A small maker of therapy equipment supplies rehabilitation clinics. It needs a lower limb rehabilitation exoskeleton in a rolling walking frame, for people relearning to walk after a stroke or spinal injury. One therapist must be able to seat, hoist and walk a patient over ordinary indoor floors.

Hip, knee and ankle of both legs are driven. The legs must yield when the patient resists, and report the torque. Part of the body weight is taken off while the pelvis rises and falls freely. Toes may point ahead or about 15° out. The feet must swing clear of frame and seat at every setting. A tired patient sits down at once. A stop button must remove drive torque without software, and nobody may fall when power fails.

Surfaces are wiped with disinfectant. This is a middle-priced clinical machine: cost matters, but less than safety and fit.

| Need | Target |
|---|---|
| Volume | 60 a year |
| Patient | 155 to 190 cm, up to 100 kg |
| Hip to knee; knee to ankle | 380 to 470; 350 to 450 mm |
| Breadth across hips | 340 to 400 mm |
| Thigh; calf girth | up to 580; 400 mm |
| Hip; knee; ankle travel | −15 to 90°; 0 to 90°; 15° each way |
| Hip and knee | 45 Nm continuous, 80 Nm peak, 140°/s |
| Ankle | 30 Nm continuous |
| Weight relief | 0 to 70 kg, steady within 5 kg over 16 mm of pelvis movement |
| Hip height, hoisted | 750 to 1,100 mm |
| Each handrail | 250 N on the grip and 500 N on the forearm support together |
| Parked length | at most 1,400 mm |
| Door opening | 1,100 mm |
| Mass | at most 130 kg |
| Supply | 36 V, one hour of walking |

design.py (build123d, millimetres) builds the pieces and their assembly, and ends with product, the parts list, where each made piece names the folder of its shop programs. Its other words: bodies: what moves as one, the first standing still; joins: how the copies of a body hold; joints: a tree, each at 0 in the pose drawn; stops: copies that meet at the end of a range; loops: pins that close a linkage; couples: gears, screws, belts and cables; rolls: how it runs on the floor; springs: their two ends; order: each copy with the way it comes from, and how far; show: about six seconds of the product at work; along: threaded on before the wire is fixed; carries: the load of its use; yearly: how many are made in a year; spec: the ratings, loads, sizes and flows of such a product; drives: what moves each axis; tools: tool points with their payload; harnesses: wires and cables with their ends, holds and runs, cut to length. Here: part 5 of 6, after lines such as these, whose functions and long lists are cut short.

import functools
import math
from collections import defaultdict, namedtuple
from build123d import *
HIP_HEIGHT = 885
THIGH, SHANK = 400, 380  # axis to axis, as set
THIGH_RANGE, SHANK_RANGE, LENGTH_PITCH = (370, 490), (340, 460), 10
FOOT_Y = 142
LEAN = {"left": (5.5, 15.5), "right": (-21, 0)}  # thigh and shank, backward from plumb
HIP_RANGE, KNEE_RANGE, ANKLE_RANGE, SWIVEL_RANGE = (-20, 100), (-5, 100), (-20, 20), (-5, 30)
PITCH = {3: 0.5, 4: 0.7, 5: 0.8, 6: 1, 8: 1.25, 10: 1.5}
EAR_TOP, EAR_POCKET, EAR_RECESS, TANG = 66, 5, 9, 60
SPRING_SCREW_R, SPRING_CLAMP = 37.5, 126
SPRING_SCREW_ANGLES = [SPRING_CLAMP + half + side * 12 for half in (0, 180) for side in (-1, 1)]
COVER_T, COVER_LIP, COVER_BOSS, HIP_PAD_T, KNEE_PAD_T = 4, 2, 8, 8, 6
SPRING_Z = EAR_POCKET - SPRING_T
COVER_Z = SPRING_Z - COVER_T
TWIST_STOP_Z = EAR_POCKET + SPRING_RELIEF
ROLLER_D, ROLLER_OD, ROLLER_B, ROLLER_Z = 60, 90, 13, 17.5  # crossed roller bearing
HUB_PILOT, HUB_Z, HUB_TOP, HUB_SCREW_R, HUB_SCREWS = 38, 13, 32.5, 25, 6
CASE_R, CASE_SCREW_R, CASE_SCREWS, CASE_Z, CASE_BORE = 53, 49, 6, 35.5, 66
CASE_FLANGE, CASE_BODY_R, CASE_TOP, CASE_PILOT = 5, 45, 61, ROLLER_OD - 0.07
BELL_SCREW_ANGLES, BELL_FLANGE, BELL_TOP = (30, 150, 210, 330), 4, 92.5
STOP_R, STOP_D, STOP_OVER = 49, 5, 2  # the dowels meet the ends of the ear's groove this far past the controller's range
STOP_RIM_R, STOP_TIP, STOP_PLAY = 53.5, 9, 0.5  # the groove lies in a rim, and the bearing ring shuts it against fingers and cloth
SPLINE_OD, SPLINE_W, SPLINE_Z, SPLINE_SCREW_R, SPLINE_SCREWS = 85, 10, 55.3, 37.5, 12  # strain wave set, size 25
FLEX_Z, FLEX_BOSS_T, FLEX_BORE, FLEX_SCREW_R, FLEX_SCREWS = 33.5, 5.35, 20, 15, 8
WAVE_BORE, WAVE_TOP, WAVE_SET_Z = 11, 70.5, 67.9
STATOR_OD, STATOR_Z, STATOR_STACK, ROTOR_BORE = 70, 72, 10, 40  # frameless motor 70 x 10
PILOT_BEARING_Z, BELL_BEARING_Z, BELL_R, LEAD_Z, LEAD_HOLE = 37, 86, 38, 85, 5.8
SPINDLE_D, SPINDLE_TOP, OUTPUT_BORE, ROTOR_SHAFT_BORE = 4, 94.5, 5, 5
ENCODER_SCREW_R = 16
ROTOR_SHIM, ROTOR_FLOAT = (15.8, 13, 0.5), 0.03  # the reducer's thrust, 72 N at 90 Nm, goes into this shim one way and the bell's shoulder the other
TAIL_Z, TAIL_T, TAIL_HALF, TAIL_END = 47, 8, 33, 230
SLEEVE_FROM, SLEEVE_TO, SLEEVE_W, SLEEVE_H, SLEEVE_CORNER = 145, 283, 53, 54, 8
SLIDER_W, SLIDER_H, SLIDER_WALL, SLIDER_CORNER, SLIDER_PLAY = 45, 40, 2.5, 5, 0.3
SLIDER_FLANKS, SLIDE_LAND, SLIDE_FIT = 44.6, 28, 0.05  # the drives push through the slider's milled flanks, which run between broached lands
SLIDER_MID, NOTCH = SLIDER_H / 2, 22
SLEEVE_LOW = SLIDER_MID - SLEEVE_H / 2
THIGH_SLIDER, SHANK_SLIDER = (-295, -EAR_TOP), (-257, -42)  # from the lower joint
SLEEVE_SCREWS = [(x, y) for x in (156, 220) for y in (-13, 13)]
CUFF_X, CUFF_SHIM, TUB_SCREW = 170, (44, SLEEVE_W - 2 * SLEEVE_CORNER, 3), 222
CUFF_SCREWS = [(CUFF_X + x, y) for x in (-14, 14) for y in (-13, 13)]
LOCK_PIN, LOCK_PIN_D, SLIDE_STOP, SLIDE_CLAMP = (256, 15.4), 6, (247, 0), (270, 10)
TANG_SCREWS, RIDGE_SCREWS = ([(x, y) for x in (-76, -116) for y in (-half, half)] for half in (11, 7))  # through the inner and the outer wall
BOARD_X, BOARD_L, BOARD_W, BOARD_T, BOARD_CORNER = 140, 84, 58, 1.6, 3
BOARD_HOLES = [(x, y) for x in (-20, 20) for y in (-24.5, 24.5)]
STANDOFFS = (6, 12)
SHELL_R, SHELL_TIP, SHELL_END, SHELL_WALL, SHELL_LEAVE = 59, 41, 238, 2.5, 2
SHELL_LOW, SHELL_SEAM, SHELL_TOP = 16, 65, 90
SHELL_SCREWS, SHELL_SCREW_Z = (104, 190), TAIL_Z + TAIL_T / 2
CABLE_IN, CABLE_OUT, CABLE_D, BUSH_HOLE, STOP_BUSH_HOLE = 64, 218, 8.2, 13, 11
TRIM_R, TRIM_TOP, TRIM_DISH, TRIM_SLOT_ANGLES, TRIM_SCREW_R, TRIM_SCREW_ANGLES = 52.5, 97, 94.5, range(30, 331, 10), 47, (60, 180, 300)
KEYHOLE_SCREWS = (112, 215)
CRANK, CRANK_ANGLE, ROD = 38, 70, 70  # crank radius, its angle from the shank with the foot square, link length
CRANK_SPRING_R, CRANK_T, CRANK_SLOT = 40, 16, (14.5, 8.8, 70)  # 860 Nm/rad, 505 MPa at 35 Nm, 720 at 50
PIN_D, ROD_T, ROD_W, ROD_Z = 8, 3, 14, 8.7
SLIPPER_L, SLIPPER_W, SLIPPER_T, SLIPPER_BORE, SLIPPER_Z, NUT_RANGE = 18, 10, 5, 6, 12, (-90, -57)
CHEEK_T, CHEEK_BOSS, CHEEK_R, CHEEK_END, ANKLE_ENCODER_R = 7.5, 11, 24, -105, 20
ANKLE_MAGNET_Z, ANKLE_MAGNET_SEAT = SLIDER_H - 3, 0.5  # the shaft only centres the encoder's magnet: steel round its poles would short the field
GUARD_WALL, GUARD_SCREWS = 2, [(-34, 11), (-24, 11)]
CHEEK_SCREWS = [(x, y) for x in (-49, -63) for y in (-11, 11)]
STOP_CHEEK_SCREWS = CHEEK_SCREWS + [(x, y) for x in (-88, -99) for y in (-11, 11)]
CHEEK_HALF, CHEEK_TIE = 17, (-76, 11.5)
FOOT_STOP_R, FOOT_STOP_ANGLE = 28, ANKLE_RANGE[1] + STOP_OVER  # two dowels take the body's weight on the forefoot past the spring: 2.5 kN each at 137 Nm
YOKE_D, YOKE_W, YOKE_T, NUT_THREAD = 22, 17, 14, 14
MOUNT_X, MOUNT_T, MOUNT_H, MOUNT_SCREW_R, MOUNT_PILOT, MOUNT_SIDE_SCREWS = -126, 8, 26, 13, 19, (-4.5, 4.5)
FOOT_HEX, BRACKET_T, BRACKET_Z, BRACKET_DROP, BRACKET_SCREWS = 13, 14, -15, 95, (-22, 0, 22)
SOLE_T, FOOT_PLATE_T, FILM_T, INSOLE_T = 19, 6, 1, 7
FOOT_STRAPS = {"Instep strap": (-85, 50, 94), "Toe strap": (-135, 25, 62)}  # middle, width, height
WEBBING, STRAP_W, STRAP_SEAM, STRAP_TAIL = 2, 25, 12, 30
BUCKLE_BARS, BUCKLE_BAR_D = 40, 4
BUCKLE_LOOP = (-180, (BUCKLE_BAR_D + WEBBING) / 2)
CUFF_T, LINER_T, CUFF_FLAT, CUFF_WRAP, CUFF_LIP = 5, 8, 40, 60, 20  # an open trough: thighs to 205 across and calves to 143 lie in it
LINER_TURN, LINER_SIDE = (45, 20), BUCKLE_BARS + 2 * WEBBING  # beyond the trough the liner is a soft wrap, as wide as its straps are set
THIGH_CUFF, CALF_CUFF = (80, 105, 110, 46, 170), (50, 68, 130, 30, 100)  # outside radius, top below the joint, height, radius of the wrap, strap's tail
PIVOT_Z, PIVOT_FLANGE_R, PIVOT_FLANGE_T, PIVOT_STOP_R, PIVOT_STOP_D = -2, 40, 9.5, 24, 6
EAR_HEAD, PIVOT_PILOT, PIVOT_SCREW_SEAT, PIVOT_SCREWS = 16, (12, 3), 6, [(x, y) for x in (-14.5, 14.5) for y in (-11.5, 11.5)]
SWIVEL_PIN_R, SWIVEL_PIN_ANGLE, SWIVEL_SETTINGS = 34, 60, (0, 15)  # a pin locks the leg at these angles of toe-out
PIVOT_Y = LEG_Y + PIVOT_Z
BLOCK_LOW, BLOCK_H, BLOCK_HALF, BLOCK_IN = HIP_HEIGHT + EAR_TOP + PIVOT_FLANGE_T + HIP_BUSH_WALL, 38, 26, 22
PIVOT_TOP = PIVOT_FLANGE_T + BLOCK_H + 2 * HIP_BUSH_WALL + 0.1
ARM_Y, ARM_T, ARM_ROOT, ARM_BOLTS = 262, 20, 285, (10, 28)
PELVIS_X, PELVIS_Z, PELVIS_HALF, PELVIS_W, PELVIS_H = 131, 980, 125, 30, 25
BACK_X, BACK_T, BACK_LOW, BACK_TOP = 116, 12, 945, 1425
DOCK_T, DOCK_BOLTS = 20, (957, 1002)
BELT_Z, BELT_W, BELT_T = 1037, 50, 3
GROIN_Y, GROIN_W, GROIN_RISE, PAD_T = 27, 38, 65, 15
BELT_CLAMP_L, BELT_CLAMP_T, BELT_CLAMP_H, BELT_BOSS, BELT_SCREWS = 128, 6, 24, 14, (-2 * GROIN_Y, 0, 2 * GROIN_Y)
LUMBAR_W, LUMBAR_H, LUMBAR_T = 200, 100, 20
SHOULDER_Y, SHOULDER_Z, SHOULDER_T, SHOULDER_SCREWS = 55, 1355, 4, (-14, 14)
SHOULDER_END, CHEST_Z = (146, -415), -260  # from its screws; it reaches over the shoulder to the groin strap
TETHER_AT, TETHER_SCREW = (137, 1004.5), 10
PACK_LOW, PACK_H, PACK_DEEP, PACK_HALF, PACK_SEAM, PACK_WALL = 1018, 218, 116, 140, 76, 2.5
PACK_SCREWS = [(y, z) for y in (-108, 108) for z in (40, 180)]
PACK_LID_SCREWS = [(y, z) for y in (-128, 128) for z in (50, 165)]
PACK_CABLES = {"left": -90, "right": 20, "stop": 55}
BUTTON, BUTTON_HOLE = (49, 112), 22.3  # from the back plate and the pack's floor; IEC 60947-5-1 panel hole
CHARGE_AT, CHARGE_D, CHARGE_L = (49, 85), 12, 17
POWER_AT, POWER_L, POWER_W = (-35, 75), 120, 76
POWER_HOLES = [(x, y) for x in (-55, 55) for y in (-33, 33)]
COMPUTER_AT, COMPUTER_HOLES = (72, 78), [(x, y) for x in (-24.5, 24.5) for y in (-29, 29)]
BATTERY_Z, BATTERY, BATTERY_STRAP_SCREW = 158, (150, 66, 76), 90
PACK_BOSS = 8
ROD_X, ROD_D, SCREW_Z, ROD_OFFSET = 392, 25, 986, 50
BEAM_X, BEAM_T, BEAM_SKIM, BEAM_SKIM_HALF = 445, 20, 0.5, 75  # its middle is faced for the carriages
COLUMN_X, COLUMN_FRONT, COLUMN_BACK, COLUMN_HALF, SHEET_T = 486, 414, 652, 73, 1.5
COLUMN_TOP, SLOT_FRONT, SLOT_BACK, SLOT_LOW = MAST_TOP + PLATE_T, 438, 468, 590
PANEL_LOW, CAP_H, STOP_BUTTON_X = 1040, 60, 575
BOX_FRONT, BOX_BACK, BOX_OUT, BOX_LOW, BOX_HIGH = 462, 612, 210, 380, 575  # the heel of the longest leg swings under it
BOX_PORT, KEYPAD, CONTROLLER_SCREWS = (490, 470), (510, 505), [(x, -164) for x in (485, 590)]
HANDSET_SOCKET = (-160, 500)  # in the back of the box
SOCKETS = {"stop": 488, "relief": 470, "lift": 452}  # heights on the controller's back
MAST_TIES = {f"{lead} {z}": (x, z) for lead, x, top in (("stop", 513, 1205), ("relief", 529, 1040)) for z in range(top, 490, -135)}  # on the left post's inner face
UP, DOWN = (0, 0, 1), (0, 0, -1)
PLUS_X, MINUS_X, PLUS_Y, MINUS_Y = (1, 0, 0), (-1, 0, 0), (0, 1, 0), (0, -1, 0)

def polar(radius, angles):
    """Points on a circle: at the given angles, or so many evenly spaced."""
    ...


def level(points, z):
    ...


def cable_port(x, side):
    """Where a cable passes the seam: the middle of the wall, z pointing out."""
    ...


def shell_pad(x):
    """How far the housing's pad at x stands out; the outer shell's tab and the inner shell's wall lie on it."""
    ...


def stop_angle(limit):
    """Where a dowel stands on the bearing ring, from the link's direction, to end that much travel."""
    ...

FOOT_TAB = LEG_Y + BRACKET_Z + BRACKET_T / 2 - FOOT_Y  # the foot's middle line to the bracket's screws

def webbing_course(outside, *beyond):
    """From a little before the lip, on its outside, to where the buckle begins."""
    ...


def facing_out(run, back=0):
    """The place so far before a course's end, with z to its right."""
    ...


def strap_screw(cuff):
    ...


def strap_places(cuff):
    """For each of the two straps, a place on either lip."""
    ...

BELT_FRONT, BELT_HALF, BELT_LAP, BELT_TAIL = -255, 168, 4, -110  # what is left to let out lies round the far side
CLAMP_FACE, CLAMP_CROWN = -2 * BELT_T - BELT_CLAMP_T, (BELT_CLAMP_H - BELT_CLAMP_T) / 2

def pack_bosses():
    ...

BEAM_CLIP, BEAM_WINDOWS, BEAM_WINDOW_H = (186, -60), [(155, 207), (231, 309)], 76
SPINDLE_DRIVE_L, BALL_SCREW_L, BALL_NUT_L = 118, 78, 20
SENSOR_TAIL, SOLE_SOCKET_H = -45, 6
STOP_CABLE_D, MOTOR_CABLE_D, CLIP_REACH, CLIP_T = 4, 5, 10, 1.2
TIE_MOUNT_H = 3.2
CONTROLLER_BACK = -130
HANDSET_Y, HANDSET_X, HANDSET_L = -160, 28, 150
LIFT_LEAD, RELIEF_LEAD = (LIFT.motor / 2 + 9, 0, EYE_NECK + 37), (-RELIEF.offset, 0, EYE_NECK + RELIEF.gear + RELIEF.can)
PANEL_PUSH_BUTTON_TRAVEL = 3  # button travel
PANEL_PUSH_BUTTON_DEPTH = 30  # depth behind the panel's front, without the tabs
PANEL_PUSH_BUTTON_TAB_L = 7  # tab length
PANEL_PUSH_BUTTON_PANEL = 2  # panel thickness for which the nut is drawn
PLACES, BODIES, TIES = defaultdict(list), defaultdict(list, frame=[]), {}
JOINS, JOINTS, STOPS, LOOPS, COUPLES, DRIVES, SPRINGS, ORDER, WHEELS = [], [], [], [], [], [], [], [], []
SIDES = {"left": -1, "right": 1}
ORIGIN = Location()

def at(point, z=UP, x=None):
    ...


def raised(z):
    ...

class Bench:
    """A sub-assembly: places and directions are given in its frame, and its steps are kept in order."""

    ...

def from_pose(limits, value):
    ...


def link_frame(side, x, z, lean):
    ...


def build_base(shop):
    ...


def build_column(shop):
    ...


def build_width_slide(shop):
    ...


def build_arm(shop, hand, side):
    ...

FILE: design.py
def build_drive(name, link, upper, limits, value, axis, boards):
    """One hip or knee drive. link is the lower link's bench; upper has the upper link's frame and body."""
    upper = link.on(upper.body, upper.frame)
    rotor = link.aside(f"{name} rotor")
    case = link.put("Bearing ring")
    link.step([link.copy("Roller bearing outer ring", raised(ROLLER_Z)), upper.copy("Roller bearing inner ring", raised(ROLLER_Z))], UP)
    hub = upper.put("Joint hub", ORIGIN, UP)
    JOINS.append([link.bearing("6804", raised(HUB_Z), DOWN, upper.body, upper.body)[1], hub, "press"])
    link.put("Joint housing", ORIGIN, UP)
    link.fit("Cap screw M4x12", level(polar(CASE_SCREW_R, CASE_SCREWS), CASE_Z + CASE_FLANGE), UP)
    output = upper.put("Output shaft", ORIGIN, UP, 70)
    upper.put("Circlip", raised(HUB_Z - 1.2), DOWN, snap=output)
    upper.put("Rotor shim", raised(PILOT_BEARING_Z - ROTOR_FLOAT - ROTOR_SHIM[2]), UP)  # chosen by measure, to leave the rotor 0.02 to 0.07 of end float
    flexspline = upper.put("Flexspline", raised(SPLINE_Z), UP)
    upper.put("Flexspline washer", raised(FLEX_Z + FLEX_BOSS_T), UP)
    upper.fit("Cap screw M4x14", level(polar(FLEX_SCREW_R, FLEX_SCREWS), FLEX_Z + FLEX_BOSS_T + 2), UP, 45)
    link.put("Circular spline", raised(SPLINE_Z), UP)
    link.fit("Cap screw M4x16", level(polar(SPLINE_SCREW_R, SPLINE_SCREWS), SPLINE_Z + SPLINE_W), UP)

    shaft = rotor.put("Rotor shaft")
    magnets = rotor.put("Motor rotor", raised(STATOR_Z), DOWN, 55, glue=shaft)
    wave = rotor.put("Wave generator", raised(SPLINE_Z), DOWN)
    for way in (PLUS_X, MINUS_Y):
        rotor.fit("Set screw M4x6", [Vector(way) * (WAVE_BORE / 2 - 0.5 + 6) + Vector(0, 0, WAVE_SET_Z)], way)
    for size, z, way, outer in (("688", PILOT_BEARING_Z, DOWN, upper), ("6801", BELL_BEARING_Z, UP, link)):
        JOINS.append([rotor.bearing(size, raised(z), way, rotor.body, outer.body)[0], shaft, "press"])
    link.take(rotor, f"{name} rotor", UP)
    motor = link.aside()
    bell = motor.put("Motor bell")
    stator, windings = motor.step([motor.copy(f"Motor {part}", raised(STATOR_Z)) for part in ("stator", "windings")], DOWN)
    motor.put("Lead bush", at((BELL_R, 0, LEAD_Z), PLUS_X), PLUS_X, 15, glue=bell)
    link.take(motor, f"{name} motor", UP, 45)
    JOINS.append([stator, bell, "glue"])
    link.fit("Cap screw M4x10", level(polar(CASE_SCREW_R, BELL_SCREW_ANGLES), CASE_TOP + BELL_FLANGE), UP)
    link.on(rotor.body).put("Encoder ring", raised(BELL_TOP + 0.5), UP, glue=shaft)
    sensor = link.put("Joint encoder", raised(BELL_TOP), UP)
    link.fit("Button screw M3x6", level(polar(ENCODER_SCREW_R, (90, 270)), BELL_TOP + 2), UP)

    sleeve = link.put("Sleeve", ORIGIN, DOWN)
    link.fit("Countersunk screw M5x14", level(SLEEVE_SCREWS, TAIL_Z + TAIL_T), UP)
    holes, z, cards = [(BOARD_X + x, y) for x, y in BOARD_HOLES], TAIL_Z + TAIL_T, []
    for height, turn in list(zip(STANDOFFS, (0, 180)))[:boards]:
        link.fit(f"Standoff M3x{height}", level(holes, z), UP)
        cards.append(link.put("Drive board", Location((BOARD_X, 0, z + height), (0, 0, turn)), UP))
        z += height + BOARD_T
    link.fit("Button screw M3x5", level(holes, z), UP)

    outward = round(Vector(link.way(UP)).dot(Vector(axis)))
    for limit in limits:
        x, y = polar(STOP_R, [math.copysign(stop_angle(limit), limit * outward)])[0]
        link.put("Dowel 5x20", Location((x, y, STOP_TIP)), DOWN, press=case)
    JOINTS.append({"name": name, "type": "hinge", "on": upper.body, "moves": link.body, "at": link.point((0, 0, ROLLER_Z)), "axis": list(axis), "range": from_pose(limits, value)})
    link.joint(rotor.body, "hinge", link.body, rotor.body, (0, 0, STATOR_Z), (0, 0, outward))
    COUPLES.append({"follows": rotor.body, "drive": name, "ratio": 100, "between": [wave, flexspline], "unit": True})
    DRIVES.append({"joint": name, "by": [stator, magnets], "rated": 52, "peak": 90, "speed": 156, "brake": False})  # 0.75 Nm x 100 x 0.7; 2600 rpm at 36 V
    return {"link": link, "upper": upper, "output": output, "sleeve": sleeve, "windings": windings, "encoder": sensor, "boards": cards}


def fit_ear(name, hand, drive, ear_piece):
    """The ear, the spring and the cover with the sensor's spindle; then the inner shell."""
    link, upper = drive["link"], drive["upper"]
    upper.put(ear_piece, ORIGIN, DOWN)
    upper.fit("Countersunk screw M5x20", level(polar(HUB_SCREW_R, HUB_SCREWS), EAR_RECESS), DOWN)
    upper.put("Twist stop", raised(TWIST_STOP_Z), DOWN, glue=drive["output"])
    upper.put("Series spring", raised(SPRING_Z), DOWN, glue=drive["output"])
    lid = upper.aside()
    drive["cover"] = lid.put("Spring cover", raised(COVER_Z))
    spindle = lid.put("Sensor spindle", raised(COVER_Z), UP, glue=drive["cover"])
    lid.put("Magnet 4x2", raised(SPINDLE_TOP), UP, glue=spindle)
    upper.take(lid, f"{name} cover", DOWN, 115)
    upper.fit("Button screw M5x30", level(polar(SPRING_SCREW_R, SPRING_SCREW_ANGLES), COVER_Z), DOWN)
    link.put(f"Inner shell {hand}", ORIGIN, DOWN, 90)
    link.fit("Button screw M5x8", [(TUB_SCREW, 0, SLEEVE_LOW - SHELL_WALL)], DOWN)

def lock_slide(name, link, body, tube, limits, length):
    """Stop screw, ball lock pin and clamp screw of a length slide."""
    link.fit("Washer M4", level([SLIDE_STOP], SLEEVE_LOW), DOWN, 15)
    stop = link.fit("Cap screw M4x10", level([SLIDE_STOP], SLEEVE_LOW - 0.8), DOWN, 15)[0]
    pin = link.on(f"{name} pin").fit("Length lock pin", level([LOCK_PIN], TAIL_Z), UP)[0]
    link.on(f"{name} clamp").fit("Thumb screw M6x8", level([SLIDE_CLAMP], -8), DOWN, 15)
    link.joint(f"{name} pin", "slide", link.body, f"{name} pin", (*LOCK_PIN, TAIL_Z), range=[0, 18], loose=True)  # its balls hold it until its button is pressed
    link.joint(f"{name} clamp", "screw", link.body, f"{name} clamp", (*SLIDE_CLAMP, 0), DOWN, range=[0, 8 * 360], pitch=PITCH[6], comes_out=True)
    link.joint(name, "slide", link.body, body, (SLEEVE_TO, 0, SLIDER_MID), PLUS_X, range=from_pose(limits, length), after={f"{name} pin": 18, f"{name} clamp": 360}, holds_by=[pin, tube])
    STOPS.extend({"joint": name, "at": end, "between": [tube, stop]} for end in from_pose(limits, length))


def build_ankle(hand, side, ankle, lean):
    """The shank's slider with the ankle drive in it."""
    foot, rear = f"{hand} foot", -side
    up, back = polar(CRANK, [CRANK_ANGLE + lean])[0]
    pin, yoke_x = (-up, rear * back), -up - math.sqrt(ROD ** 2 - back ** 2)
    crank, rod = math.degrees(math.atan2(pin[1], pin[0])) - 90, math.degrees(math.asin(pin[1] / ROD))
    face, nut_seat = at((MOUNT_X, 0, SLIDER_MID), PLUS_X, UP), at((yoke_x - YOKE_T / 2, 0, SLIDER_MID), PLUS_X, UP)
    works = ankle.aside()
    nut, screw, links, turning = works.on(f"{hand} ankle nut"), works.on(f"{hand} ankle screw"), works.on(f"{hand} ankle links"), works.on(foot)
    unit = works.step([works.copy("Spindle drive", face), screw.copy("Ball screw", face), nut.copy("Ball nut", nut_seat)])
    works.put("Motor mount", face, PLUS_X, 100)
    works.fit("Cap screw M3x12", [(MOUNT_X + MOUNT_T, y, SLIDER_MID + z) for y, z in polar(MOUNT_SCREW_R, range(45, 360, 90))], PLUS_X, 15)
    yoke = nut.put("Nut yoke", Location((yoke_x, 0, SLIDER_MID)), PLUS_X)
    axle, low = works.aside(foot), SLIDER_MID - CRANK_T / 2
    shaft = axle.put("Ankle shaft", Location((0, 0, 0), (0, 0, crank)))
    spring = axle.put("Crank spring", Location((0, 0, low), (0, 0, crank)), DOWN, glue=shaft)
    axle.put("Magnet 6x2.5", raised(ANKLE_MAGNET_Z), UP, glue=shaft)
    dowel = axle.put("Dowel 8x32", Location((*pin, SLIDER_MID - 16)), UP, press=spring)
    works.take(axle, f"{hand} crank", PLUS_X)
    cheeks = []
    for way in (DOWN, UP):
        out = way[2]
        turning.fit("Shim ring", [(*pin, SLIDER_MID + out * CRANK_T / 2)], way)
        links.put("Ankle link", at((yoke_x, 0, SLIDER_MID + out * ROD_Z), way, polar(1, [rod])[0]), way)
        turning.put("Crank collar", at((*pin, SLIDER_MID + out * (ROD_Z + ROD_T + 0.1)), way), way, glue=dowel)
        nut.put("Slipper", at((yoke_x, 0, SLIDER_MID + out * SLIPPER_Z), way, PLUS_X), way, glue=yoke)
        plate = works.aside()
        if way == DOWN:
            cheeks.append(plate.put("Stop cheek"))
            JOINS.extend([stop, cheeks[0], "press"] for stop in plate.fit("Dowel 8x16", level(polar(FOOT_STOP_R, 2), CHEEK_T), DOWN))
        else:
            cheeks.append(plate.put("Ankle cheek", Location((0, 0, SLIDER_H), (180, 0, 0))))
        rings = plate.bearing("6002", at((0, 0, SLIDER_MID + out * (SLIDER_MID - CHEEK_BOSS)), way), (0, 0, -out), foot, ankle.body)
        JOINS.extend([[rings[0], shaft, "glue"], [rings[1], cheeks[-1], "press"]])
        works.take(plate, f"{hand} cheek {len(cheeks)}", way, 30)
    tube = ankle.put("Shank slider")
    ankle.take(works, f"{hand} ankle drive", PLUS_X, 220)
    ankle.fit("Countersunk screw M3x6", level(STOP_CHEEK_SCREWS, 0), DOWN)
    ankle.fit("Countersunk screw M3x6", level(CHEEK_SCREWS, SLIDER_H), UP)
    for wall in (1, -1):
        ankle.fit("Countersunk screw M3x8", [(MOUNT_X + MOUNT_T / 2, wall * SLIDER_FLANKS / 2, SLIDER_MID + z) for z in MOUNT_SIDE_SCREWS], (0, wall, 0))
    ankle.put("Edge grommet", at((SHANK_SLIDER[1] - NOTCH, side * (SLIDER_W / 2 - SLIDER_WALL), SLIDER_MID), (0, 0, side), PLUS_X), PLUS_X, 15, glue=tube)
    sensor = ankle.put("Ankle encoder", Location((0, 0, SLIDER_H), (0, 0, -rear * 90)), UP)
    ankle.fit("Button screw M3x6", level(polar(ANKLE_ENCODER_R, 2), SLIDER_H + 2), UP)
    ankle.put(f"Ankle guard {hand}", ORIGIN, (0, rear, 0), 50)
    ankle.fit("Button screw M3x6", [(x, rear * y, SLIDER_H + GUARD_WALL) for x, y in GUARD_SCREWS], UP)

    name = f"{hand} ankle"
    ankle.joint(name, "hinge", ankle.body, foot, (0, 0, SLIDER_MID), (0, 0, side), range=from_pose(ANKLE_RANGE, lean))
    ankle.joint(nut.body, "slide", ankle.body, nut.body, (yoke_x, 0, SLIDER_MID), PLUS_X, range=from_pose(NUT_RANGE, yoke_x))
    ankle.joint(links.body, "hinge", nut.body, links.body, (yoke_x, 0, SLIDER_MID))
    ankle.joint(screw.body, "hinge", ankle.body, screw.body, (MOUNT_X, 0, SLIDER_MID), PLUS_X)
    LOOPS.append({"between": [links.body, foot], "at": ankle.point((*pin, SLIDER_MID)), "axis": ankle.way(UP)})
    COUPLES.append({"follows": screw.body, "drive": nut.body, "ratio": -180, "between": [unit[1], unit[2]], "unit": True})
    DRIVES.append({"joint": name, "by": unit[:2], "rated": 35, "peak": 50, "speed": 150, "brake": False})  # 0.09 Nm x 4.8 on a 2 mm lead at 65%: 880 N on a lever of 40 mm
    return {"bench": ankle, "tube": tube, "motor": unit[0], "encoder": sensor, "cheeks": cheeks, "shaft": shaft}


def build_foot(side, upright):
    x, _, z = upright.point((BRACKET_DROP, 0, 0))
    shoe = upright.on(frame=Location((x, side * FOOT_Y, z - FOOT_PLATE_T)))

    def layer(low, thickness):
        return raised(low) if side > 0 else Location((0, 0, low + thickness), (180, 0, 0))

    plate = shoe.put("Foot plate", layer(0, FOOT_PLATE_T))
    bracket = upright.put("Foot bracket", raised(BRACKET_Z) if side < 0 else Location((0, 0, BRACKET_Z + BRACKET_T), (180, 0, 0)), MINUS_X)
    tie = upright.put("Tie mount", Location((56, side * 18.5, BRACKET_Z + BRACKET_T)), UP, glue=bracket)
    shoe.fit("Button screw M5x16", [(x, side * FOOT_TAB, 0) for x in BRACKET_SCREWS], DOWN)
    film, plug = shoe.step([shoe.copy("Sole sensor", layer(FOOT_PLATE_T, FILM_T)), shoe.copy("Sole socket", Location((SENSOR_TAIL, side * FOOT_TAB, FOOT_PLATE_T + FILM_T)))], UP)
    JOINS.append([film, plate, "glue"])
    insole = shoe.put("Insole", raised(FOOT_PLATE_T + FILM_T), UP, glue=film)
    shoe.put("Heel cup", raised(FOOT_PLATE_T + FILM_T), UP, 120, glue=insole)
    for piece, (middle, width, height) in FOOT_STRAPS.items():
        strap = shoe.put(piece, Location((middle, 0, 0)), "wound", glue=plate)
        shoe.thread("Buckle" if width == STRAP_W else "Wide buckle", at((middle, 0, height + BUCKLE_LOOP[1]), UP, PLUS_Y), strap, sew=strap)
    shoe.put("Sole", ORIGIN, DOWN, glue=plate)
    return {"shoe": shoe, "upright": upright, "plate": plate, "bracket": bracket, "tie": tie, "sensor": plug}


def fit_cuff(link, limb, cuff, side):
    """The buckle is sewn to a tab on the front lip; the strap comes round from the rear lip, and is pulled tight by its tail."""
    top, face = cuff[1], SLEEVE_LOW - CUFF_SHIM[2]
    link.put("Cuff shim", raised(face), DOWN, 20)
    wrap = link.on(frame=link.frame * at((top, 0, face), PLUS_X, MINUS_Y)).aside()
    shell = wrap.put(f"{limb} cuff")
    for places in strap_places(cuff):
        rear, front = places[::side]
        tab = wrap.put(f"{limb} tab", front, "wound", glue=shell)
        wrap.thread("Buckle", front * facing_out(webbing_course(cuff[0], LINER_SIDE / 2)) * raised(BUCKLE_LOOP[1]), tab, sew=tab)
        wrap.put(f"{limb} strap", rear, "threaded", glue=shell)
        for place in places:
            lip = wrap.on(frame=wrap.frame * place * strap_screw(cuff))
            for piece, under in (("Strap washer", 0), ("Button screw M5x8", 1.5)):
                lip.fit(piece, [(0, 0, WEBBING + under)], UP, 15)
    link.take(wrap, f"{link.body} cuff", DOWN, 20)
    link.fit("Countersunk screw M5x14", level(CUFF_SCREWS, face - CUFF_T), DOWN, 20)
    link.on(frame=wrap.frame).put(f"{limb} liner", ORIGIN, "wound", glue=shell)


def build_leg(shop, hand, side):
    thigh_lean, shank_lean = LEAN[hand]
    thigh = Bench(link_frame(side, 0, HIP_HEIGHT, thigh_lean), f"{hand} thigh")
    knee_x, _, knee_z = (thigh.frame * Location((THIGH, 0, 0))).position
    shank = Bench(link_frame(side, knee_x, knee_z, shank_lean), f"{hand} shank")
    ankle = Bench(shank.frame * Location((SHANK, 0, 0)), f"{hand} shank slider")
    pelvis = Bench(link_frame(side, 0, HIP_HEIGHT, 0), f"{hand} hip")
    slider_end = Bench(thigh.frame * Location((THIGH, 0, 0)), f"{hand} thigh slider")
    upright = Bench(link_frame(side, ankle.frame.position.X, ankle.frame.position.Z, 0), f"{hand} foot")

    knee = build_drive(f"{hand} knee", shank, slider_end, KNEE_RANGE, shank_lean - thigh_lean, MINUS_Y, 2)
    knee["ties"] = [shank.put("Tie mount", at((156, wall * SLEEVE_W / 2, 16), (0, wall, 0), PLUS_X), (0, wall, 0), glue=knee["sleeve"]) for wall in (-1, 1)]
    works = build_ankle(hand, side, ankle, shank_lean)
    shank.take(ankle, f"{hand} shank slider", PLUS_X, 180)
    fit_ear(f"{hand} knee", hand, knee, "Knee ear")
    lock_slide(f"{hand} shank length", shank, ankle.body, works["tube"], SHANK_RANGE, SHANK)
    tube = knee["upper"].put("Thigh slider", ORIGIN, MINUS_X, 80)
    knee["upper"].fit("Countersunk screw M3x8", level(TANG_SCREWS, 0), DOWN)
    knee["upper"].fit("Countersunk screw M3x8", level(RIDGE_SCREWS, SLIDER_H), UP)
    knee["upper"].put("Knee pad", raised(COVER_Z - KNEE_PAD_T), DOWN, glue=knee["cover"])
    foot = build_foot(side, upright)
    shank.take(upright, f"{hand} foot", DOWN, 30)
    heel = shank.on(upright.body, upright.frame)
    heel.fit("Ankle washer", [(0, 0, BRACKET_Z)], DOWN, 20)
    JOINS.append([foot["bracket"], works["shaft"], "glue"])  # retaining compound fills the hexagon's play
    heel.fit("Button screw M6x12", [(0, 0, BRACKET_Z - 1.6)], DOWN, 20)
    heel.put("Ankle pad", at((0, 0, BRACKET_Z), DOWN, PLUS_X), DOWN, 20, glue=foot["bracket"])

    hip = build_drive(f"{hand} hip", thigh, pelvis, HIP_RANGE, -thigh_lean, PLUS_Y, 1)
    fit_ear(f"{hand} hip", hand, hip, "Hip ear")
    thigh.take(shank, f"{hand} shank", PLUS_X, 200)
    lock_slide(f"{hand} thigh length", thigh, slider_end.body, tube, THIGH_RANGE, THIGH)
    fit_cuff(thigh, "Thigh", THIGH_CUFF, side)
    fit_cuff(thigh.on(shank.body, shank.frame), "Calf", CALF_CUFF, side)

    pivot = thigh.on(pelvis.body, Location((0, side * PIVOT_Y, HIP_HEIGHT + EAR_TOP), (0, 0, 90 - 90 * side)))
    journal = pivot.put("Hip pivot", ORIGIN, UP)
    pivot.fit("Button screw M6x16", level(PIVOT_SCREWS, PIVOT_SCREW_SEAT), UP, 70)
    dowel = pivot.put("Dowel 6x16", Location((0, PIVOT_STOP_R, 0)), UP, press=journal)
    socket = Bench(Location((0, side * PIVOT_Y, BLOCK_LOW)), f"{hand} arm")
    body = socket.put(f"Hip block {hand}")
    for way, z in ((DOWN, 0), (UP, BLOCK_H)):
        socket.put("Hip bush", at((0, 0, z), way), way, press=body)
    pivot.take(socket, f"{hand} hip block", UP)
    pivot.fit("Pivot washer", [(0, 0, PIVOT_TOP)], UP)
    pivot.fit("Button screw M8x16", [(0, 0, PIVOT_TOP + 3)], UP)
    hip["upper"].put("Hip pad", raised(COVER_Z - HIP_PAD_T), DOWN, glue=hip["cover"])
    lock, head = thigh.on(f"{hand} hip pin", socket.frame), level(polar(SWIVEL_PIN_R, [side * SWIVEL_PIN_ANGLE]), BLOCK_H)
    pin = lock.fit("Hip lock pin", head, UP, 65)[0]
    lock.joint(lock.body, "slide", socket.body, lock.body, head[0], range=[0, 60], loose=True)  # its balls hold it until its button is pressed
    socket.joint(f"{hand} hip rotation", "hinge", socket.body, pelvis.body, axis=(0, 0, -side), range=list(SWIVEL_RANGE), after={lock.body: 60}, holds_by=[pin, journal])
    STOPS.extend({"joint": f"{hand} hip rotation", "at": end, "between": [dowel, body]} for end in SWIVEL_RANGE)
    shop.take(thigh, f"{hand} leg", MINUS_X, 80)
    shop.on(socket.body).fit("Button screw M8x45", [(-BLOCK_HALF, side * ARM_Y, BLOCK_LOW + z) for z in ARM_BOLTS], MINUS_X, 80)
    return {"hip": hip, "knee": knee, "ankle": works, "foot": foot}


def build_backpack(shop):
    back = shop.on("carriage", Location((BACK_X, 0, 0)))
    plate = back.put("Back plate", Location((-BACK_T, 0, BACK_LOW)), MINUS_X, 20)
    back.fit("Button screw M8x30", [(-BACK_T, 0, z) for z in DOCK_BOLTS], MINUS_X)
    back.fit("Button screw M6x50", [(-BACK_T, 0, PELVIS_Z)], MINUS_X, 55)
    pack = shop.on("carriage", Location((BACK_X, 0, PACK_LOW)))
    tray = pack.put("Pack tray", ORIGIN, PLUS_X)
    for piece, under in (("Washer M4", 0), ("Button screw M4x8", 0.8)):
        pack.fit(piece, [(PACK_WALL + under, y, z) for y, z in PACK_SCREWS], PLUS_X, 90)
    deck = PACK_WALL + PACK_BOSS
    for piece, middle, holes in (("Power board", POWER_AT, POWER_HOLES), ("Computer", COMPUTER_AT, COMPUTER_HOLES)):
        pack.put(piece, at((deck, *middle), PLUS_X, PLUS_Y), PLUS_X, 80)
        pack.fit("Tapping screw 2.9x9.5", [(deck + BOARD_T, middle[0] + y, middle[1] + z) for y, z in holes], PLUS_X)
    pack.fit("Charge socket", [(CHARGE_AT[0], PACK_HALF, CHARGE_AT[1])], PLUS_Y)
    pack.fit("Charge socket nut", [(CHARGE_AT[0], PACK_HALF - PACK_WALL, CHARGE_AT[1])], MINUS_Y, 25)
    pack.put("Battery", at((PACK_WALL, 0, BATTERY_Z), PLUS_X, PLUS_Y), PLUS_X, 90)
    pack.put("Battery strap", Location((PACK_WALL, 0, BATTERY_Z)), PLUS_X, 90)
    pack.fit("Tapping screw 2.9x9.5", [(deck + SHEET_T, y, z) for _, y, z in pack_bosses()[-4:]], PLUS_X)
    face = at((BUTTON[0], -PACK_HALF, BUTTON[1]), MINUS_Y, PLUS_X)
    pack.step([pack.copy("Power button", face), pack.on("power button").copy("Power button cap", face)], MINUS_Y)
    pack.joint("power button", "slide", "carriage", "power button", (BUTTON[0], -PACK_HALF, BUTTON[1]), PLUS_Y, range=[0, PANEL_PUSH_BUTTON_TRAVEL])
    pack.put("Power button nut", face * raised(PANEL_PUSH_BUTTON_PANEL - PACK_WALL), PLUS_Y, 40)
    bushes = {name: pack.put("Stop cable bush" if name == "stop" else "Cable bush", at((PACK_SEAM, y, PACK_WALL / 2), DOWN), PLUS_X, 20) for name, y in PACK_CABLES.items()}
    return {"back": back, "plate": plate, "pack": pack, "tray": tray, "bushes": bushes}


def close_up(shop, legs, backpack):
    """Cable bushes go into the seams; after the wiring come the lids, straps and pads."""
    drives = [(hand, side, joint, legs[hand][joint]) for hand, side in SIDES.items() for joint in ("hip", "knee")]
    for hand, side, joint, drive in drives:
        link = shop.on(drive["link"].body, drive["link"].frame)
        drive["in"] = link.put("Cable bush", cable_port(CABLE_IN, -side).location, UP, 30)
        drive["out"] = link.put("Cable bush" if joint == "hip" else "Blind bush", cable_port(CABLE_OUT, -side).location, UP, 30)
    for hand, side, joint, drive in drives:
        link = shop.on(drive["link"].body, drive["link"].frame)
        lid, under = link.aside(), SHELL_TOP - SHELL_WALL
        lid.put(f"Outer shell {hand}")
        lid.put("Trim ring", ORIGIN, UP)
        lid.fit("Button screw M3x6", level(polar(TRIM_SCREW_R, TRIM_SCREW_ANGLES), under), DOWN)
        lid.put("Keyhole cover", ORIGIN, UP)
        lid.fit("Tapping screw 2.9x9.5", [(x, 0, under) for x in KEYHOLE_SCREWS], DOWN)
        link.take(lid, f"{hand} {joint} lid", UP, 90)
        for wall in (1, -1):
            link.fit("Button screw M3x10", [(x, wall * (shell_pad(x) + 2 * SHELL_WALL), SHELL_SCREW_Z) for x in SHELL_SCREWS], (0, wall, 0), 15)
    back, pack = backpack["back"], backpack["pack"]
    pack.put("Pack lid", ORIGIN, PLUS_X)
    pack.fit("Tapping screw 2.9x13", [(PACK_SEAM + 4, y, z) for y, z in PACK_LID_SCREWS], PLUS_X, 55)
    waist = back.on(frame=Location((BACK_X - BACK_T, 0, BELT_Z)))
    sling = waist.aside()
    belt = sling.put("Waist belt")
    sling.thread("Belt buckle", at((BELT_FRONT - BELT_LAP - BELT_T / 2, 0, 0), MINUS_X, PLUS_Y), belt, clamp=belt)
    sling.put("Belt clamp", at((0, 0, 0), MINUS_X, UP), MINUS_X)
    for side in SIDES.values():
        front = BELT_FRONT + BELT_T / 2
        strap = sling.put("Groin strap", Location((0, side * GROIN_Y, 0)), "threaded", sew=belt)  # drawn unbroken through its buckle
        sling.thread("Groin buckle", at((front, side * GROIN_Y, -54), MINUS_X, UP), strap, clamp=strap)
        sling.put("Harness socket", at((front, side * GROIN_Y, GROIN_RISE), MINUS_X, UP), MINUS_X, sew=strap)
    waist.take(sling, "harness", MINUS_X, 20)
    waist.fit("Countersunk screw M6x20", [(CLAMP_FACE, y, 0) for y in BELT_SCREWS], MINUS_X)
    braces, chest = back.on(frame=Location((BACK_X, 0, SHOULDER_Z))).aside(), []  # they hang behind the pack until they are brought over the patient's head
    x, z = SHOULDER_END[0] + SHOULDER_T / 2, SHOULDER_END[1]
    for side in SIDES.values():
        strap = braces.put("Shoulder strap", Location((0, side * SHOULDER_Y, 0)), *[PLUS_Y] * (side > 0))
        braces.put("Harness tongue", at((x, side * SHOULDER_Y, z), PLUS_X, DOWN), PLUS_X, sew=strap)
        chest.append(braces.put("Chest strap", at((x, 0, CHEST_Z), (0, 0, -side), (0, side, 0)), PLUS_X, sew=strap))
    braces.thread("Buckle", at((x + WEBBING / 2 + BUCKLE_LOOP[1], 0, CHEST_Z), PLUS_X, PLUS_Y), chest[0], sew=chest[0])
    back.take(braces, "shoulder straps")
    back.steps[-1]["path"] = [[15, 0, 0], [0, 0, 600]]
    pads = []
    for hand, side in SIDES.items():
        arm = shop.on(f"{hand} arm", Location((TETHER_AT[0], side * ARM_Y, TETHER_AT[1]), (0, 0, 90 - 90 * side)))
        tether = arm.put("Tether", ORIGIN, "wound")
        for piece, under in (("Strap washer", 0), ("Button screw M5x16", 1.5)):
            back.fit(piece, [(SHOULDER_T + under, side * SHOULDER_Y + y, SHOULDER_Z) for y in SHOULDER_SCREWS], PLUS_X, 18)
        for piece, under in (("Washer M5", 0), ("Button screw M5x12", 1)):
            arm.fit(piece, [(0, ARM_T / 2 + WEBBING + under, -TETHER_SCREW)], PLUS_Y, 15)
        pads.append(back.put("Pelvic pad", Location((-BACK_T - PAD_T, side * 84, BACK_LOW + 33)), MINUS_X, glue=backpack["plate"]))
        arm.put("Buckle", at((0, ARM_T / 2 + 2 * WEBBING + BUCKLE_BAR_D / 2, -44), PLUS_Y, UP), PLUS_Y, 15, sew=tether)
    pads.append(back.put("Back pad", Location((-BACK_T - PAD_T, 0, BACK_LOW)), MINUS_X, glue=backpack["plate"]))
    waist.put("Lumbar pad", Location((-PAD_T - LUMBAR_T, 0, 0)), MINUS_X, glue=pads)


SHOP = Bench(ORIGIN, "frame", ORDER)
build_base(SHOP)
build_column(SHOP)
build_width_slide(SHOP)
for HAND, SIDE in SIDES.items():
    build_arm(SHOP, HAND, SIDE)
LEGS = {hand: build_leg(SHOP, hand, side) for hand, side in SIDES.items()}
BACKPACK = build_backpack(SHOP)
close_up(SHOP, LEGS, BACKPACK)


# ======== Wiring
# Rails: 36 V motors, battery > 30 A fuse > 30 A relay > a 15 A fuse for each leg (4 A when walking, 14 A without end; 15 A for the moment
#   that all three drives give rated torque at top speed); 12 V logic, 1 A fuse > power button > 3 A converter > 2 A fuse (1.2 A); 3.3 V on each drive board (0.1 A);
#   24 V from the lift controller's own battery: 4 A for the lift on its first channel, 2.5 A for the relief on its second.
# The battery is charged at 42 V, 2 A through its own fuse and protection board, from the socket on the pack's right side.
# Hip and knee: motor on J3 and dual encoder on J4 of the joint's drive board. Ankle: motor on J3; rotor encoder, joint encoder and sole
#   on J4 of the shank's upper board. Each spring has an encoder on either side, and its twist is the torque.
# The leg cable (36 V and ground on two cores each, 12 V, ENABLE, CAN) runs from the power board to the hip, the knee cable on to the knee,
#   a jumper to the ankle's board.
# Stop button: one contact takes ENABLE from all gate drivers, a second breaks the return of the relay's coil, the third halts lift and relief.
#   The computer compares ENABLE with the drives' bus voltage, and so finds a bridged channel. There are no brakes or fans.

BUS = [("+36V", "red", 7), ("+36V", "brown", 7), ("GND", "black", 7), ("CANH", "yellow", 0.05),
       ("+12V", "orange", 0.3), ("GND", "blue", 7), ("ENABLE", "white", 0.01), ("CANL", "green", 0.05)]  # in the order of the pins
STOP_LINES = [("+12V", "brown"), ("ENABLE", "white"), ("RETURN", "blue"), ("COIL", "black")]
ENCODER_LINES = [("+3V3", "red"), ("GND", "black"), ("SCK", "yellow"), ("MISO", "green"), ("CS1", "blue"), ("CS2", "white")]
COMPUTER_LINES = [("+12V", "orange", 0.7), ("GND", "black", 0.7), ("CANH", "yellow", 0.05), ("CANL", "green", 0.05), ("WATCHDOG", "blue", 0.01), ("STOPPED", "white", 0.01)]
HANDSET_LINES = [("KEYS", "brown"), ("UP", "white"), ("DOWN", "blue"), ("MORE", "black"), ("LESS", "grey")]
JACKET_END = 22  # inside the middle of a bush
PHASES = [("W", "blue"), ("V", "yellow"), ("U", "red")]
HARNESSES = []


def socket(board, reference):
    return {"board": board, "ref": reference}


def bus_socket(board, reference):
    return {**socket(board, reference), "amps": 8.5}  # Micro-Fit contacts 43030-0038, for AWG18


def end(bench, on, by, point, out, row=None, **more):
    return {"on": on, "by": by, "at": bench.point(point), "out": bench.way(out), **({"row": bench.way(row)} if row else {}), **more}


def hold(bench, point, along, **how):
    return {**how, "at": bench.point(point), "along": bench.way(along)}


def bench_of(copy):
    piece, _, number = copy.rpartition("-")
    return Bench(PLACES[piece][int(number) - 1], None)


def body_of(copy):
    return next(body for body, copies in BODIES.items() if copy in copies)


def in_bush(bush):
    return hold(bench_of(bush), (0, 0, 3), UP, by=bush)


def tied(mount, d, **more):
    return hold(bench_of(mount), (0, 0, TIE_MOUNT_H + d / 2), PLUS_X, tie=mount, **more)


def cable(kind, d, start, finish, *cores):
    return [{"kind": kind, "d": d, "from": start, "to": finish, "cores": [list(core) for core in cores]}]


def harness(name, after, ends, runs, holds=None, **conductors):
    HARNESSES.append({"name": name, "after": after, "ends": ends, "holds": holds or {}, "runs": runs, **conductors})


def bus_harness(name, after, plugs, bushes, tails, loop, rail=""):
    """The jacket ends past the bush at each end, and the cores go on loose to the plugs; the screen is crimped in with a ground core."""
    (start, finish), cuts = plugs, [f"{plug} jacket" for plug in plugs]
    lines = [(str(pin), net, colour, f"AWG{18 if amps > 1 else 24}", amps) for pin, (net, colour, amps) in enumerate(BUS, 1)]
    harness(name, after, {**plugs, **{cut: hold(bench_of(bush), (0, 0, -JACKET_END), UP, by="strip", body=body_of(bush)) for cut, bush in zip(cuts, bushes)}},
            [[start, tails[0], cuts[0], JACKET_END + 3, "first bush", *loop, "second bush", JACKET_END + 3, cuts[1], tails[1], finish]],
            {"first bush": in_bush(bushes[0]), "second bush": in_bush(bushes[1])},
            cables=cable("4xAWG18 + 2x2xAWG24 screened robot cable, twisted pairs", CABLE_D, *cuts, *[(net, pin, pin, f"{colour} {size}", amps) for pin, net, colour, size, amps in lines]),
            wires=[[(rail if net == "+36V" and a == start else "") + net, f"{a}.{pin}", f"{b}.{pin}", f"{size} flex {colour}", amps]
                   for a, b in ((start, cuts[0]), (cuts[1], finish)) for pin, net, colour, size, amps in lines])


def wire_drive(name, drive):
    link, board, last = drive["link"], drive["boards"][0], drive["boards"][-1]
    leads = {str(pin): link.point((33, y, LEAD_Z + z)) for pin, (y, z) in enumerate(polar(1.05, (30, 270, 150)), 1)}
    harness(f"{name} motor", last, {"motor": end(link, drive["windings"], "lead", (33, 0, LEAD_Z), PLUS_X, pins=leads), "drive": {**socket(board, "J3"), "fitted_in_place": True}},
            [{"via": ["motor", 70, link.point((62, 6, 80)), "drive"], "cover": "sleeve"}],
            wires=[[net, f"motor.{pin}", f"drive.{pin}", f"AWG18 PTFE {colour}", 7.2] for pin, (net, colour) in enumerate(PHASES, 1)])
    harness(f"{name} encoder", last, {"encoder": end(link, drive["encoder"], "JST GH 6", (15, 0, BELL_TOP + 7.5), PLUS_X, PLUS_Y), "drive": socket(board, "J4")},
            [["encoder", 100, link.point((52, -3, 100)), link.point((68, -10, 86)), link.point((80, -17, 73)), "drive"]],
            wires=[[net, f"encoder.{pin}", f"drive.{pin}", f"AWG28 PTFE {colour}", 0.05] for pin, (net, colour) in enumerate(ENCODER_LINES, 1)])


def wire_ankle(hand, front, leg):
    """Both looms make a U beside the sleeve, which rolls as the shank's length is set. The sensors' is tied to the drive before that goes into its tube."""
    knee, works, foot = leg["knee"], leg["ankle"], leg["foot"]
    link, tube, board = knee["link"], works["bench"], knee["boards"][1]
    tail, loose = MOUNT_X - SPINDLE_DRIVE_L, f"@{hand} cheek 2"
    harness(f"{hand} ankle jumper", board, {"knee": socket(knee["boards"][0], "J2"), "ankle": socket(board, "J1")}, [["knee", 42, link.point((206, front * 3, 73)), "ankle"]],
            wires=[[net, f"knee.{pin}", f"ankle.{pin}", f"AWG{18 if amps > 1 else 24} PTFE {colour}", amps / 2] for pin, (net, colour, amps) in enumerate(BUS, 1)])
    harness(f"{hand} ankle motor", f"@{hand} shank slider",
            {"motor": end(tube, works["motor"], "lead", (tail, 0, SLIDER_MID + 8), MINUS_X, UP, pitch=2), "drive": socket(board, "J3")},
            [["motor", 150, link.point((84, -14, 22)), "sleeve", 106, link.point((176, -38, 32)), link.point((176, -38, 58)), link.point((197, -26, 79)), "drive"]],
            {"sleeve": tied(knee["ties"][0], 4.4)},
            wires=[[net, f"motor.{pin}", f"drive.{pin}", f"AWG20 silicone {colour}", 5] for pin, (net, colour) in enumerate(PHASES, 1)])
    harness(f"{hand} ankle sensors", f"@{hand} foot",
            {"drive": {**socket(board, "J4"), "fitted_in_place": True}, "encoder": end(tube, works["encoder"], "JST GH 3", (0, front * 15, SLIDER_H + 3), (0, front, 0), PLUS_X),
             "rotor": end(tube, works["motor"], "lead", (tail, 3, SLIDER_MID - 2), MINUS_X, PLUS_Y, pitch=1),
             "sole": end(foot["shoe"], foot["sensor"], "JST GH 3", (SENSOR_TAIL, front * FOOT_TAB, FOOT_PLATE_T + FILM_T + SOLE_SOCKET_H), UP, PLUS_X)},
            [["drive", 104, link.point((194, 26, 77)), link.point((176, 38, 54)), link.point((175, 38, 32)), "sleeve", 170, link.point((84, 16, 10)), "top"],
             {"via": ["top", 160, tube.point((-205, front * 16, 6)), tube.point((-122, front * 16, 7)), "mouth"], "cover": "sleeve"},
             ["sleeve", 148, link.point((84, 17, 18)), "rotor"],
             {"via": ["mouth", 95, tube.point((-48, front * 25, 30)), tube.point((-12, front * 28, 42)), "encoder"], "cover": "sleeve"},
             {"via": ["mouth", 165, tube.point((-42, front * 26, 9)), tube.point((0, front * 34, 5)), tube.point((36, front * 28, 3)), "bracket", 50, foot["upright"].point((62, front * 32, 2)), "sole"], "cover": "sleeve"}],
            {"sleeve": tied(knee["ties"][1], 3.6, after=f"@{hand} shank slider"),
             "top": hold(tube, (tail + 18, front * 11.6, SLIDER_MID - 11.6), PLUS_X, tie=works["motor"], after=loose),
             "mouth": hold(tube, (CHEEK_TIE[0], front * (CHEEK_HALF - 1.5), CHEEK_T + 1.4), PLUS_X, tie=works["cheeks"][0], after=loose),
             "bracket": tied(foot["tie"], 3)},
            wires=[[net, f"drive.{pin}", f"rotor.{pin}", f"AWG28 PTFE {colour}", 0.02] for pin, (net, colour) in enumerate(ENCODER_LINES[:5], 1)]
            + [[net, f"drive.{pin}", to, f"AWG28 PTFE {colour}", 0.02] for net, pin, to, colour in (
                ("+3V3", 11, "encoder.1", "brown"), ("GND", 12, "encoder.2", "grey"), ("ANGLE", 7, "encoder.3", "white"), ("+3V3", 8, "sole.1", "orange"), ("HEEL", 9, "sole.2", "violet"), ("TOE", 10, "sole.3", "pink"))])


def wire_leg(hand, side, leg, pack):  # both loops are let out to suit the bending radius of the cable
    hip, knee = leg["hip"], leg["knee"]
    thigh, shank, y = hip["link"], knee["link"], PACK_CABLES[hand]
    wire_drive(f"{hand} hip", hip)
    wire_drive(f"{hand} knee", knee)
    wire_ankle(hand, side, leg)
    bus_harness(f"{hand} leg cable", knee["out"], {"power": bus_socket("Power board-1", "J2" if side < 0 else "J3"), "hip": bus_socket(hip["boards"][0], "J1")}, (pack["bushes"][hand], hip["in"]), (68, 50),
                [640, [190, (2 * y + side * 270) / 3, 850], [155, side * 240, 750], thigh.point((CABLE_IN + 25, -side * 115, SHELL_SEAM))], f"+36V_{hand[0].upper()}>")
    bus_harness(f"{hand} knee cable", knee["out"], {"hip": bus_socket(hip["boards"][0], "J2"), "knee": bus_socket(knee["boards"][0], "J1")}, (hip["out"], knee["in"]), (38, 50),
                [580, thigh.point((300, -side * 150, SHELL_SEAM)), thigh.point((410, -side * 215, SHELL_SEAM)), shank.point((CABLE_IN + 18, -side * 140, SHELL_SEAM))])


def wire_backpack(pack):
    last = pack["bushes"]["stop"]
    tray, deck = pack["pack"], PACK_WALL + PACK_BOSS
    harness("Battery", last, {"battery": end(tray, "Battery-1", "lead", (62, -50, BATTERY_Z - BATTERY[1] / 2), DOWN, PLUS_Y, pitch=7), "power": socket("Power board-1", "J1")}, [["battery", 68, "power"]],
            wires=[["GND", "battery.1", "power.1", "AWG12 silicone black", 28], ["BAT", "battery.2", "power.2", "AWG12 silicone red", 28]])
    harness("Charging", last, {"battery": end(tray, "Battery-1", "lead", (55, 55, BATTERY_Z - BATTERY[1] / 2), DOWN, PLUS_X, pitch=2),
                               "jack": end(tray, "Charge socket-1", "solder", (CHARGE_AT[0], PACK_HALF - CHARGE_L, CHARGE_AT[1]), MINUS_Y, PLUS_X, pitch=3)}, [["battery", 88, "jack"]],
            wires=[["CHARGE+", "battery.1", "jack.1", "AWG20 silicone red", 2], ["CHARGE-", "battery.2", "jack.2", "AWG20 silicone black", 2]])
    tabs = (BUTTON[0] - 2.75, PANEL_PUSH_BUTTON_DEPTH + PANEL_PUSH_BUTTON_TAB_L - PACK_HALF, BUTTON[1])
    harness("Power button", last, {"button": end(tray, "Power button-1", "solder", tabs, PLUS_Y, PLUS_X, pitch=5.5), "power": socket("Power board-1", "J4")}, [["button", 95, "power"]],
            wires=[[net, f"button.{pin}", f"power.{pin}", "AWG22 red", 0.6] for pin, net in enumerate(("BUTTON", "SWITCHED"), 1)])
    harness("Computer", last, {"computer": end(tray, "Computer-1", "JST XH 6", (deck + 8.6, COMPUTER_AT[0], COMPUTER_AT[1] + 32.5), PLUS_X, PLUS_Y), "power": socket("Power board-1", "J6")},
            [{"via": ["computer", 75, "power"], "cover": "twisted"}], wires=[[net, f"computer.{pin}", f"power.{pin}", f"AWG24 {colour}", amps] for pin, (net, colour, amps) in enumerate(COMPUTER_LINES, 1)])

def wire_column(shop, pack):
    contacts, bench, capped = COLUMN_TOP + CAP_H - 25, "Stop cable bush-1", "@column cap"
    clip = (BEAM_X + BEAM_T + STOP_CABLE_D / 2 + CLIP_T, BEAM_CLIP[0] - CLIP_REACH, SCREW_Z + BEAM_CLIP[1])

    def button(side):
        return end(shop, "Stop button-1", "solder", (STOP_BUTTON_X, side * 10, contacts), (0, side, 0), UP, pitch=2.5, after=bench)

    def control(name, plug):
        return end(shop, "Lift controller-1", plug, (BOX_PORT[0], CONTROLLER_BACK, SOCKETS[name]), PLUS_Y, PLUS_X)

    def port(name):
        return [BOX_PORT[0], -COLUMN_HALF, SOCKETS[name]]

    def down_the_mast(lead, d):
        """A lead's ties, and its run from the first to the last."""
        names = [name for name in MAST_TIES if name.startswith(lead)]
        run = [step for a, b in zip(names, names[1:]) for step in (a, MAST_TIES[a][1] - MAST_TIES[b][1])]
        return {name: tied(TIES[name], d) for name in names}, [*run, names[-1]]

    harness("Stop loop", pack["bushes"]["stop"], {"button": button(1), "power": {**socket("Power board-1", "J5"), "fitted_in_place": True}},
            [["button", 70, "cap", 930, [STOP_BUTTON_X, 140, 1200], [STOP_BUTTON_X - 5, clip[1], 760], [520, clip[1], 690], [clip[0], clip[1], 780], "beam", 57, "window", 236, [ROD_X, 120, 960], "dock", 130, "pack", 100, "power"]],
            {"cap": {**in_bush(bench), "after": bench}, "beam": hold(shop, clip, UP, by="Cable clip-1"), **{name: tied(TIES[name], STOP_CABLE_D) for name in ("window", "dock")}, "pack": in_bush(pack["bushes"]["stop"])},
            cables=cable("4x0.14 robot cable", STOP_CABLE_D, "button", "power", *[(net, str(pin), str(pin), colour, 0.08) for pin, (net, colour) in enumerate(STOP_LINES, 1)]))
    ties, run = down_the_mast("stop", STOP_CABLE_D)
    harness("Lift stop", capped, {"button": button(-1), "control": control("stop", "JST XH 2")},
            [["button", 150, [555, -48, 1272], [520, -30, 1255], *run, 150, [505, -25, 496], port("stop"), "control"]], ties,
            cables=cable("2x0.25 cable", STOP_CABLE_D, "button", "control", ("HALT A", "1", "1", "brown", 0.05), ("HALT B", "2", "2", "white", 0.05)))
    ties, run = down_the_mast("relief", MOTOR_CABLE_D)
    harness("Relief motor", capped, {"motor": end(bench_of("Relief motor-1"), "Relief motor-1", "lead", RELIEF_LEAD, UP, PLUS_Y, pitch=2), "control": control("relief", "Micro-Fit 2x1")},
            [["motor", 95, *run, 150, [520, -26, 472], [498, -28, 466], port("relief"), "control"]], ties,
            cables=cable("2x0.5 cable", MOTOR_CABLE_D, "motor", "control", ("RELIEF A", "1", "1", "brown", 2.5), ("RELIEF B", "2", "2", "blue", 2.5)))
    harness("Lift motor", capped, {"motor": end(bench_of("Lift actuator-1"), "Lift actuator-1", "lead", LIFT_LEAD, PLUS_X, PLUS_Y, pitch=2), "control": control("lift", "Mini-Fit 2x1")},
            [["motor", 215, [490, 22, 372], [478, 60, 405], [465, 40, 450], "post", 125, port("lift"), "control"]], {"post": tied(TIES["seat post"], MOTOR_CABLE_D)},
            cables=cable("2x0.75 robot cable", MOTOR_CABLE_D, "motor", "control", ("LIFT A", "1", "1", "brown", 4), ("LIFT B", "2", "2", "blue", 4)))
    harness("Handset", "Lift handset-1", {"handset": end(bench_of("Lift handset-1"), "Lift handset-1", "lead", (HANDSET_X, 0, -HANDSET_L), DOWN, PLUS_Y, pitch=1.2),
                                          "control": end(shop, "Lift controller-1", "M8 5", (BOX_BACK - 6, *HANDSET_SOCKET), PLUS_X)},
            [["handset", 560, [740, HANDSET_Y, 560], "control"]],  # a coiled cord that draws out to 2 m, drawn plain
            cables=cable("5x0.25 cable", 5.2, "handset", "control", *[(net, str(pin), str(pin), colour, 0.02) for pin, (net, colour) in enumerate(HANDSET_LINES, 1)]))


for HAND, SIDE in SIDES.items():
    wire_leg(HAND, SIDE, LEGS[HAND], BACKPACK)
wire_backpack(BACKPACK)
wire_column(SHOP, BACKPACK)

# ======== Pieces

AL, AL7, STEEL, SHEET, STAINLESS, ALLOY = "aluminium 6061-T6", "aluminium 7075-T6", "mild steel S235", "aluminium 5052-H32", "stainless steel 304", "alloy steel 42CrMo4"
STRONG_STEEL = "structural steel S355"
BLACK, WHITE, CREAM, GREY, SILVER, CLOTH = "#1b1b1d paint", "#e9e8e2 paint", "#dedbc8 paint", "#77828e paint", "#c9cacc paint", "#161618 fabric"
ANODISED = "#202023 anodised"
MADE = {
    (AL7, "aluminium"): ["Joint housing", "Joint hub", "Rotor shaft", "Motor mount", "Lift lug", "Foot plate", "Float lever"],
    (AL7, ANODISED): ["Bearing ring", "Hip ear", "Knee ear", "Ankle cheek", "Stop cheek", "Foot bracket"],
    (AL, "aluminium"): ["Motor bell", "Trim ring", "Slide block", "Post spacer", "Rail block left", "Rail block right", "Inner stop", "Outer stop"],
    (AL, CREAM): ["Seat plate"],
    (AL, ANODISED): ["Spring cover", "Sleeve", "Thigh slider", "Shank slider", "Hip block left", "Hip block right", "Width bar", "Pelvic beam", "Dock", "Back plate", "Grip collar",
                     "Belt clamp", "Thigh cuff", "Calf cuff", "Cuff shim"],
    (AL, WHITE): ["Support arm", "Arm yoke", "Arm barrel left", "Arm barrel right", "End plate", "Cross beam"],
    (SHEET, "aluminium"): ["Battery strap"],
    (ALLOY, "blackened steel"): ["Output shaft", "Series spring", "Crank spring", "Ankle shaft", "Hip pivot", "Nut yoke", "Twist stop"],
    (STAINLESS, "stainless steel"): ["Flexspline washer", "Sensor spindle"],
    ("stainless steel 420", "stainless steel"): ["Arm post"],
    ("hardened shaft steel", "chrome"): ["Guide rod"],
    (STAINLESS, "polished stainless steel"): ["Grip tube"],
    (STRONG_STEEL, "chrome"): ["Rail socket", "Arm tube"],
    ("phosphor bronze", "bronze"): ["Ankle link", "Slipper", "Crank collar"],
    (STEEL, GREY): ["Base rail", "Rail sleeve", "Cross member", "Crush tube", "Front castor pad", "Rear castor pad", "Heel plate", "Bay cheek"],
    (STEEL, CREAM): ["Mast foot", "Mast post left", "Mast post right", "Mast top", "Bulkhead", "Seat gusset", "Seat post", "Guide bed", "Relief lug", "Cover tab"],
    (STRONG_STEEL, CREAM): ["Seat lug", "Lock lug", "Seat slider", "Seat tab"],
    (STRONG_STEEL, "zinc steel"): ["Spring yoke"],
    (ALLOY, CREAM): ["Seat arm"],
    ("spring steel", "blackened steel"): ["Float spring"],
    (STEEL, WHITE): ["Push handle", "Handle flange"],
    (SHEET, CREAM): ["Front cover", "Rear cover", "Lower cover", "Box tray", "Box lid"],
    ("PA12", BLACK): ["Inner shell left", "Inner shell right", "Outer shell left", "Outer shell right", "Pack tray", "Pack lid", "Rest block", "Ankle guard left", "Ankle guard right"],
    ("PA12", SILVER): ["Keyhole cover"],
    ("PA12", GREY): ["Rail nose"],
    ("PA12", CREAM): ["Seat cradle"],
    ("PA12", "#c4ccd2 paint"): ["Column cap"],
    ("ABS", "black plastic"): ["Forearm trough"],
    ("acrylic", "#2fc56e plastic"): ["Green panel"],
    ("foam", "black foam"): ["Hip pad", "Knee pad", "Ankle pad", "Sole", "Insole", "Thigh liner", "Calf liner", "Forearm pad", "Back pad", "Pelvic pad", "Lumbar pad"],
    ("foam", "#5c5d5a foam"): ["Seat cushion"],
    ("leather", "#19191a leather"): ["Heel cup"],
    ("fabric", CLOTH): ["Instep strap", "Toe strap", "Thigh strap", "Thigh tab", "Calf strap", "Calf tab", "Waist belt", "Groin strap", "Shoulder strap", "Chest strap", "Tether"],
    ("FR4", "green plastic"): ["Drive board", "Power board"],
}
STANDARDS = {"Cap screw": "ISO4762", "Button screw": "ISO7380", "Countersunk screw": "ISO10642", "Set screw": "ISO4026", "Washer": "ISO7089", "Tapping screw": "TAPPING",
             "Lock nut": "ISO7040"}
BRIGHT = ("Button screw M8x35", "Button screw M8x45", "Cap screw M6x8", "Button screw M6x12")  # on the support arms, handrails and castors


def unit(name, material, finish, grams, *threads, **more):
    return {"bought": name, "material": material, "finish": finish, "grams": grams, **({"threads": list(threads)} if threads else {}), **more}


def thread(male, d, start, end, pitch=None):
    return {"male": male, "d": d, "pitch": pitch or PITCH[d], "from": list(start), "to": list(end)}


REDUCER = "strain wave reducer, cup component set 25, 100 to 1, 67 N m"
MOTOR = "frameless torque motor 70 x 10, bore 40, 0.75 N m"
ROLLER = "crossed roller bearing 60 x 90 x 13, split outer ring, sealed, 24.3 kN"
SPINDLE_DRIVE = "brushless motor 30 mm, 36 V, 200 W with absolute rotor encoder (12 bit, SPI), planetary gearbox 4.8 to 1, thrust bearings and ball screw 10 x 2"
ACTUATOR = "electric linear actuator 24 V, 3000 N, 10 mm/s, stroke 400, self-locking, push only, with end switches and lowering by hand"
RELIEF_ACTUATOR = "electric linear actuator 24 V, 1500 N push and pull, 5 mm/s, stroke 150, self-locking, with end switches"
SEAT_BOLT = "spring-loaded index bolt 12, hardened to 50 HRC, stroke 28, spring 15 to 35 N, with flange and pull knob, no rest position"
GUIDE = "profile rail and carriage 20, standard, 590 long, 17.8 kN"
LEAD_SCREW = "lead screw Tr16 x 4, right and left hand, ends machined, with two flange nuts"
CASTOR = "medical twin wheel castor 100 mm, plate 88 x 82, total and directional lock, 110 kg"
STOP_BUTTON = "emergency stop button 22 mm, 40 mm head, twist release, 3 NC, one-piece body"
SOLE_SENSOR = "pressure sensing insole film with two force-sensing resistors, 270 long, and a potted socket on its tail"
POWER_BUTTON = "panel push button 22 mm, latching, flush, 5 A"
CHARGE_SOCKET = "panel DC socket 5.5 x 2.5, 48 V, 5 A, with nut"
BOUGHT = {
    "Circular spline": unit(REDUCER, "cast iron", "grey steel", 210),
    "Flexspline": unit(REDUCER, "alloy steel", "bright steel", 84),
    "Wave generator": unit(REDUCER, "bearing steel", "bright steel", 126, thread(False, 4, (0, -5.5, 12.6), (0, -12.55, 12.6)), thread(False, 4, (5.5, 0, 12.6), (12.55, 0, 12.6))),
    "Motor stator": unit(MOTOR, "laminated silicon steel", "steel", 89.2),
    "Motor windings": unit(MOTOR, "copper, potted", "copper", 102.9),
    "Motor rotor": unit(MOTOR, "steel ring with neodymium magnets", "nickel", 71.6),
    "Roller bearing outer ring": unit(ROLLER, "bearing steel", "ground steel", 172),
    "Roller bearing inner ring": unit(ROLLER, "bearing steel", "ground steel", 128),
    "Joint encoder": unit("dual absolute magnetic encoder, 17 bit on axis and off axis, 3.3 V, SPI", "plastic", "black plastic", 8),
    "Encoder ring": unit("encoder ring magnet 12 x 18 x 3", "ferrite", "dark grey", 2),
    "Ankle encoder": unit("absolute magnetic encoder, 14 bit on axis, 3.3 V, PWM", "plastic", "black plastic", 5),
    **{f"Magnet {d}x{height}": unit(f"encoder magnet {d} x {height}, N35H, diametrically magnetised", "neodymium", "nickel", grams) for d, height, grams in ((4, 2, 0.19), (6, 2.5, 0.53))},
    "Circlip": unit("shaft circlip DIN 471 20 x 1.2, groove 19 x 1.3", "spring steel", "blackened spring steel", 1.308),
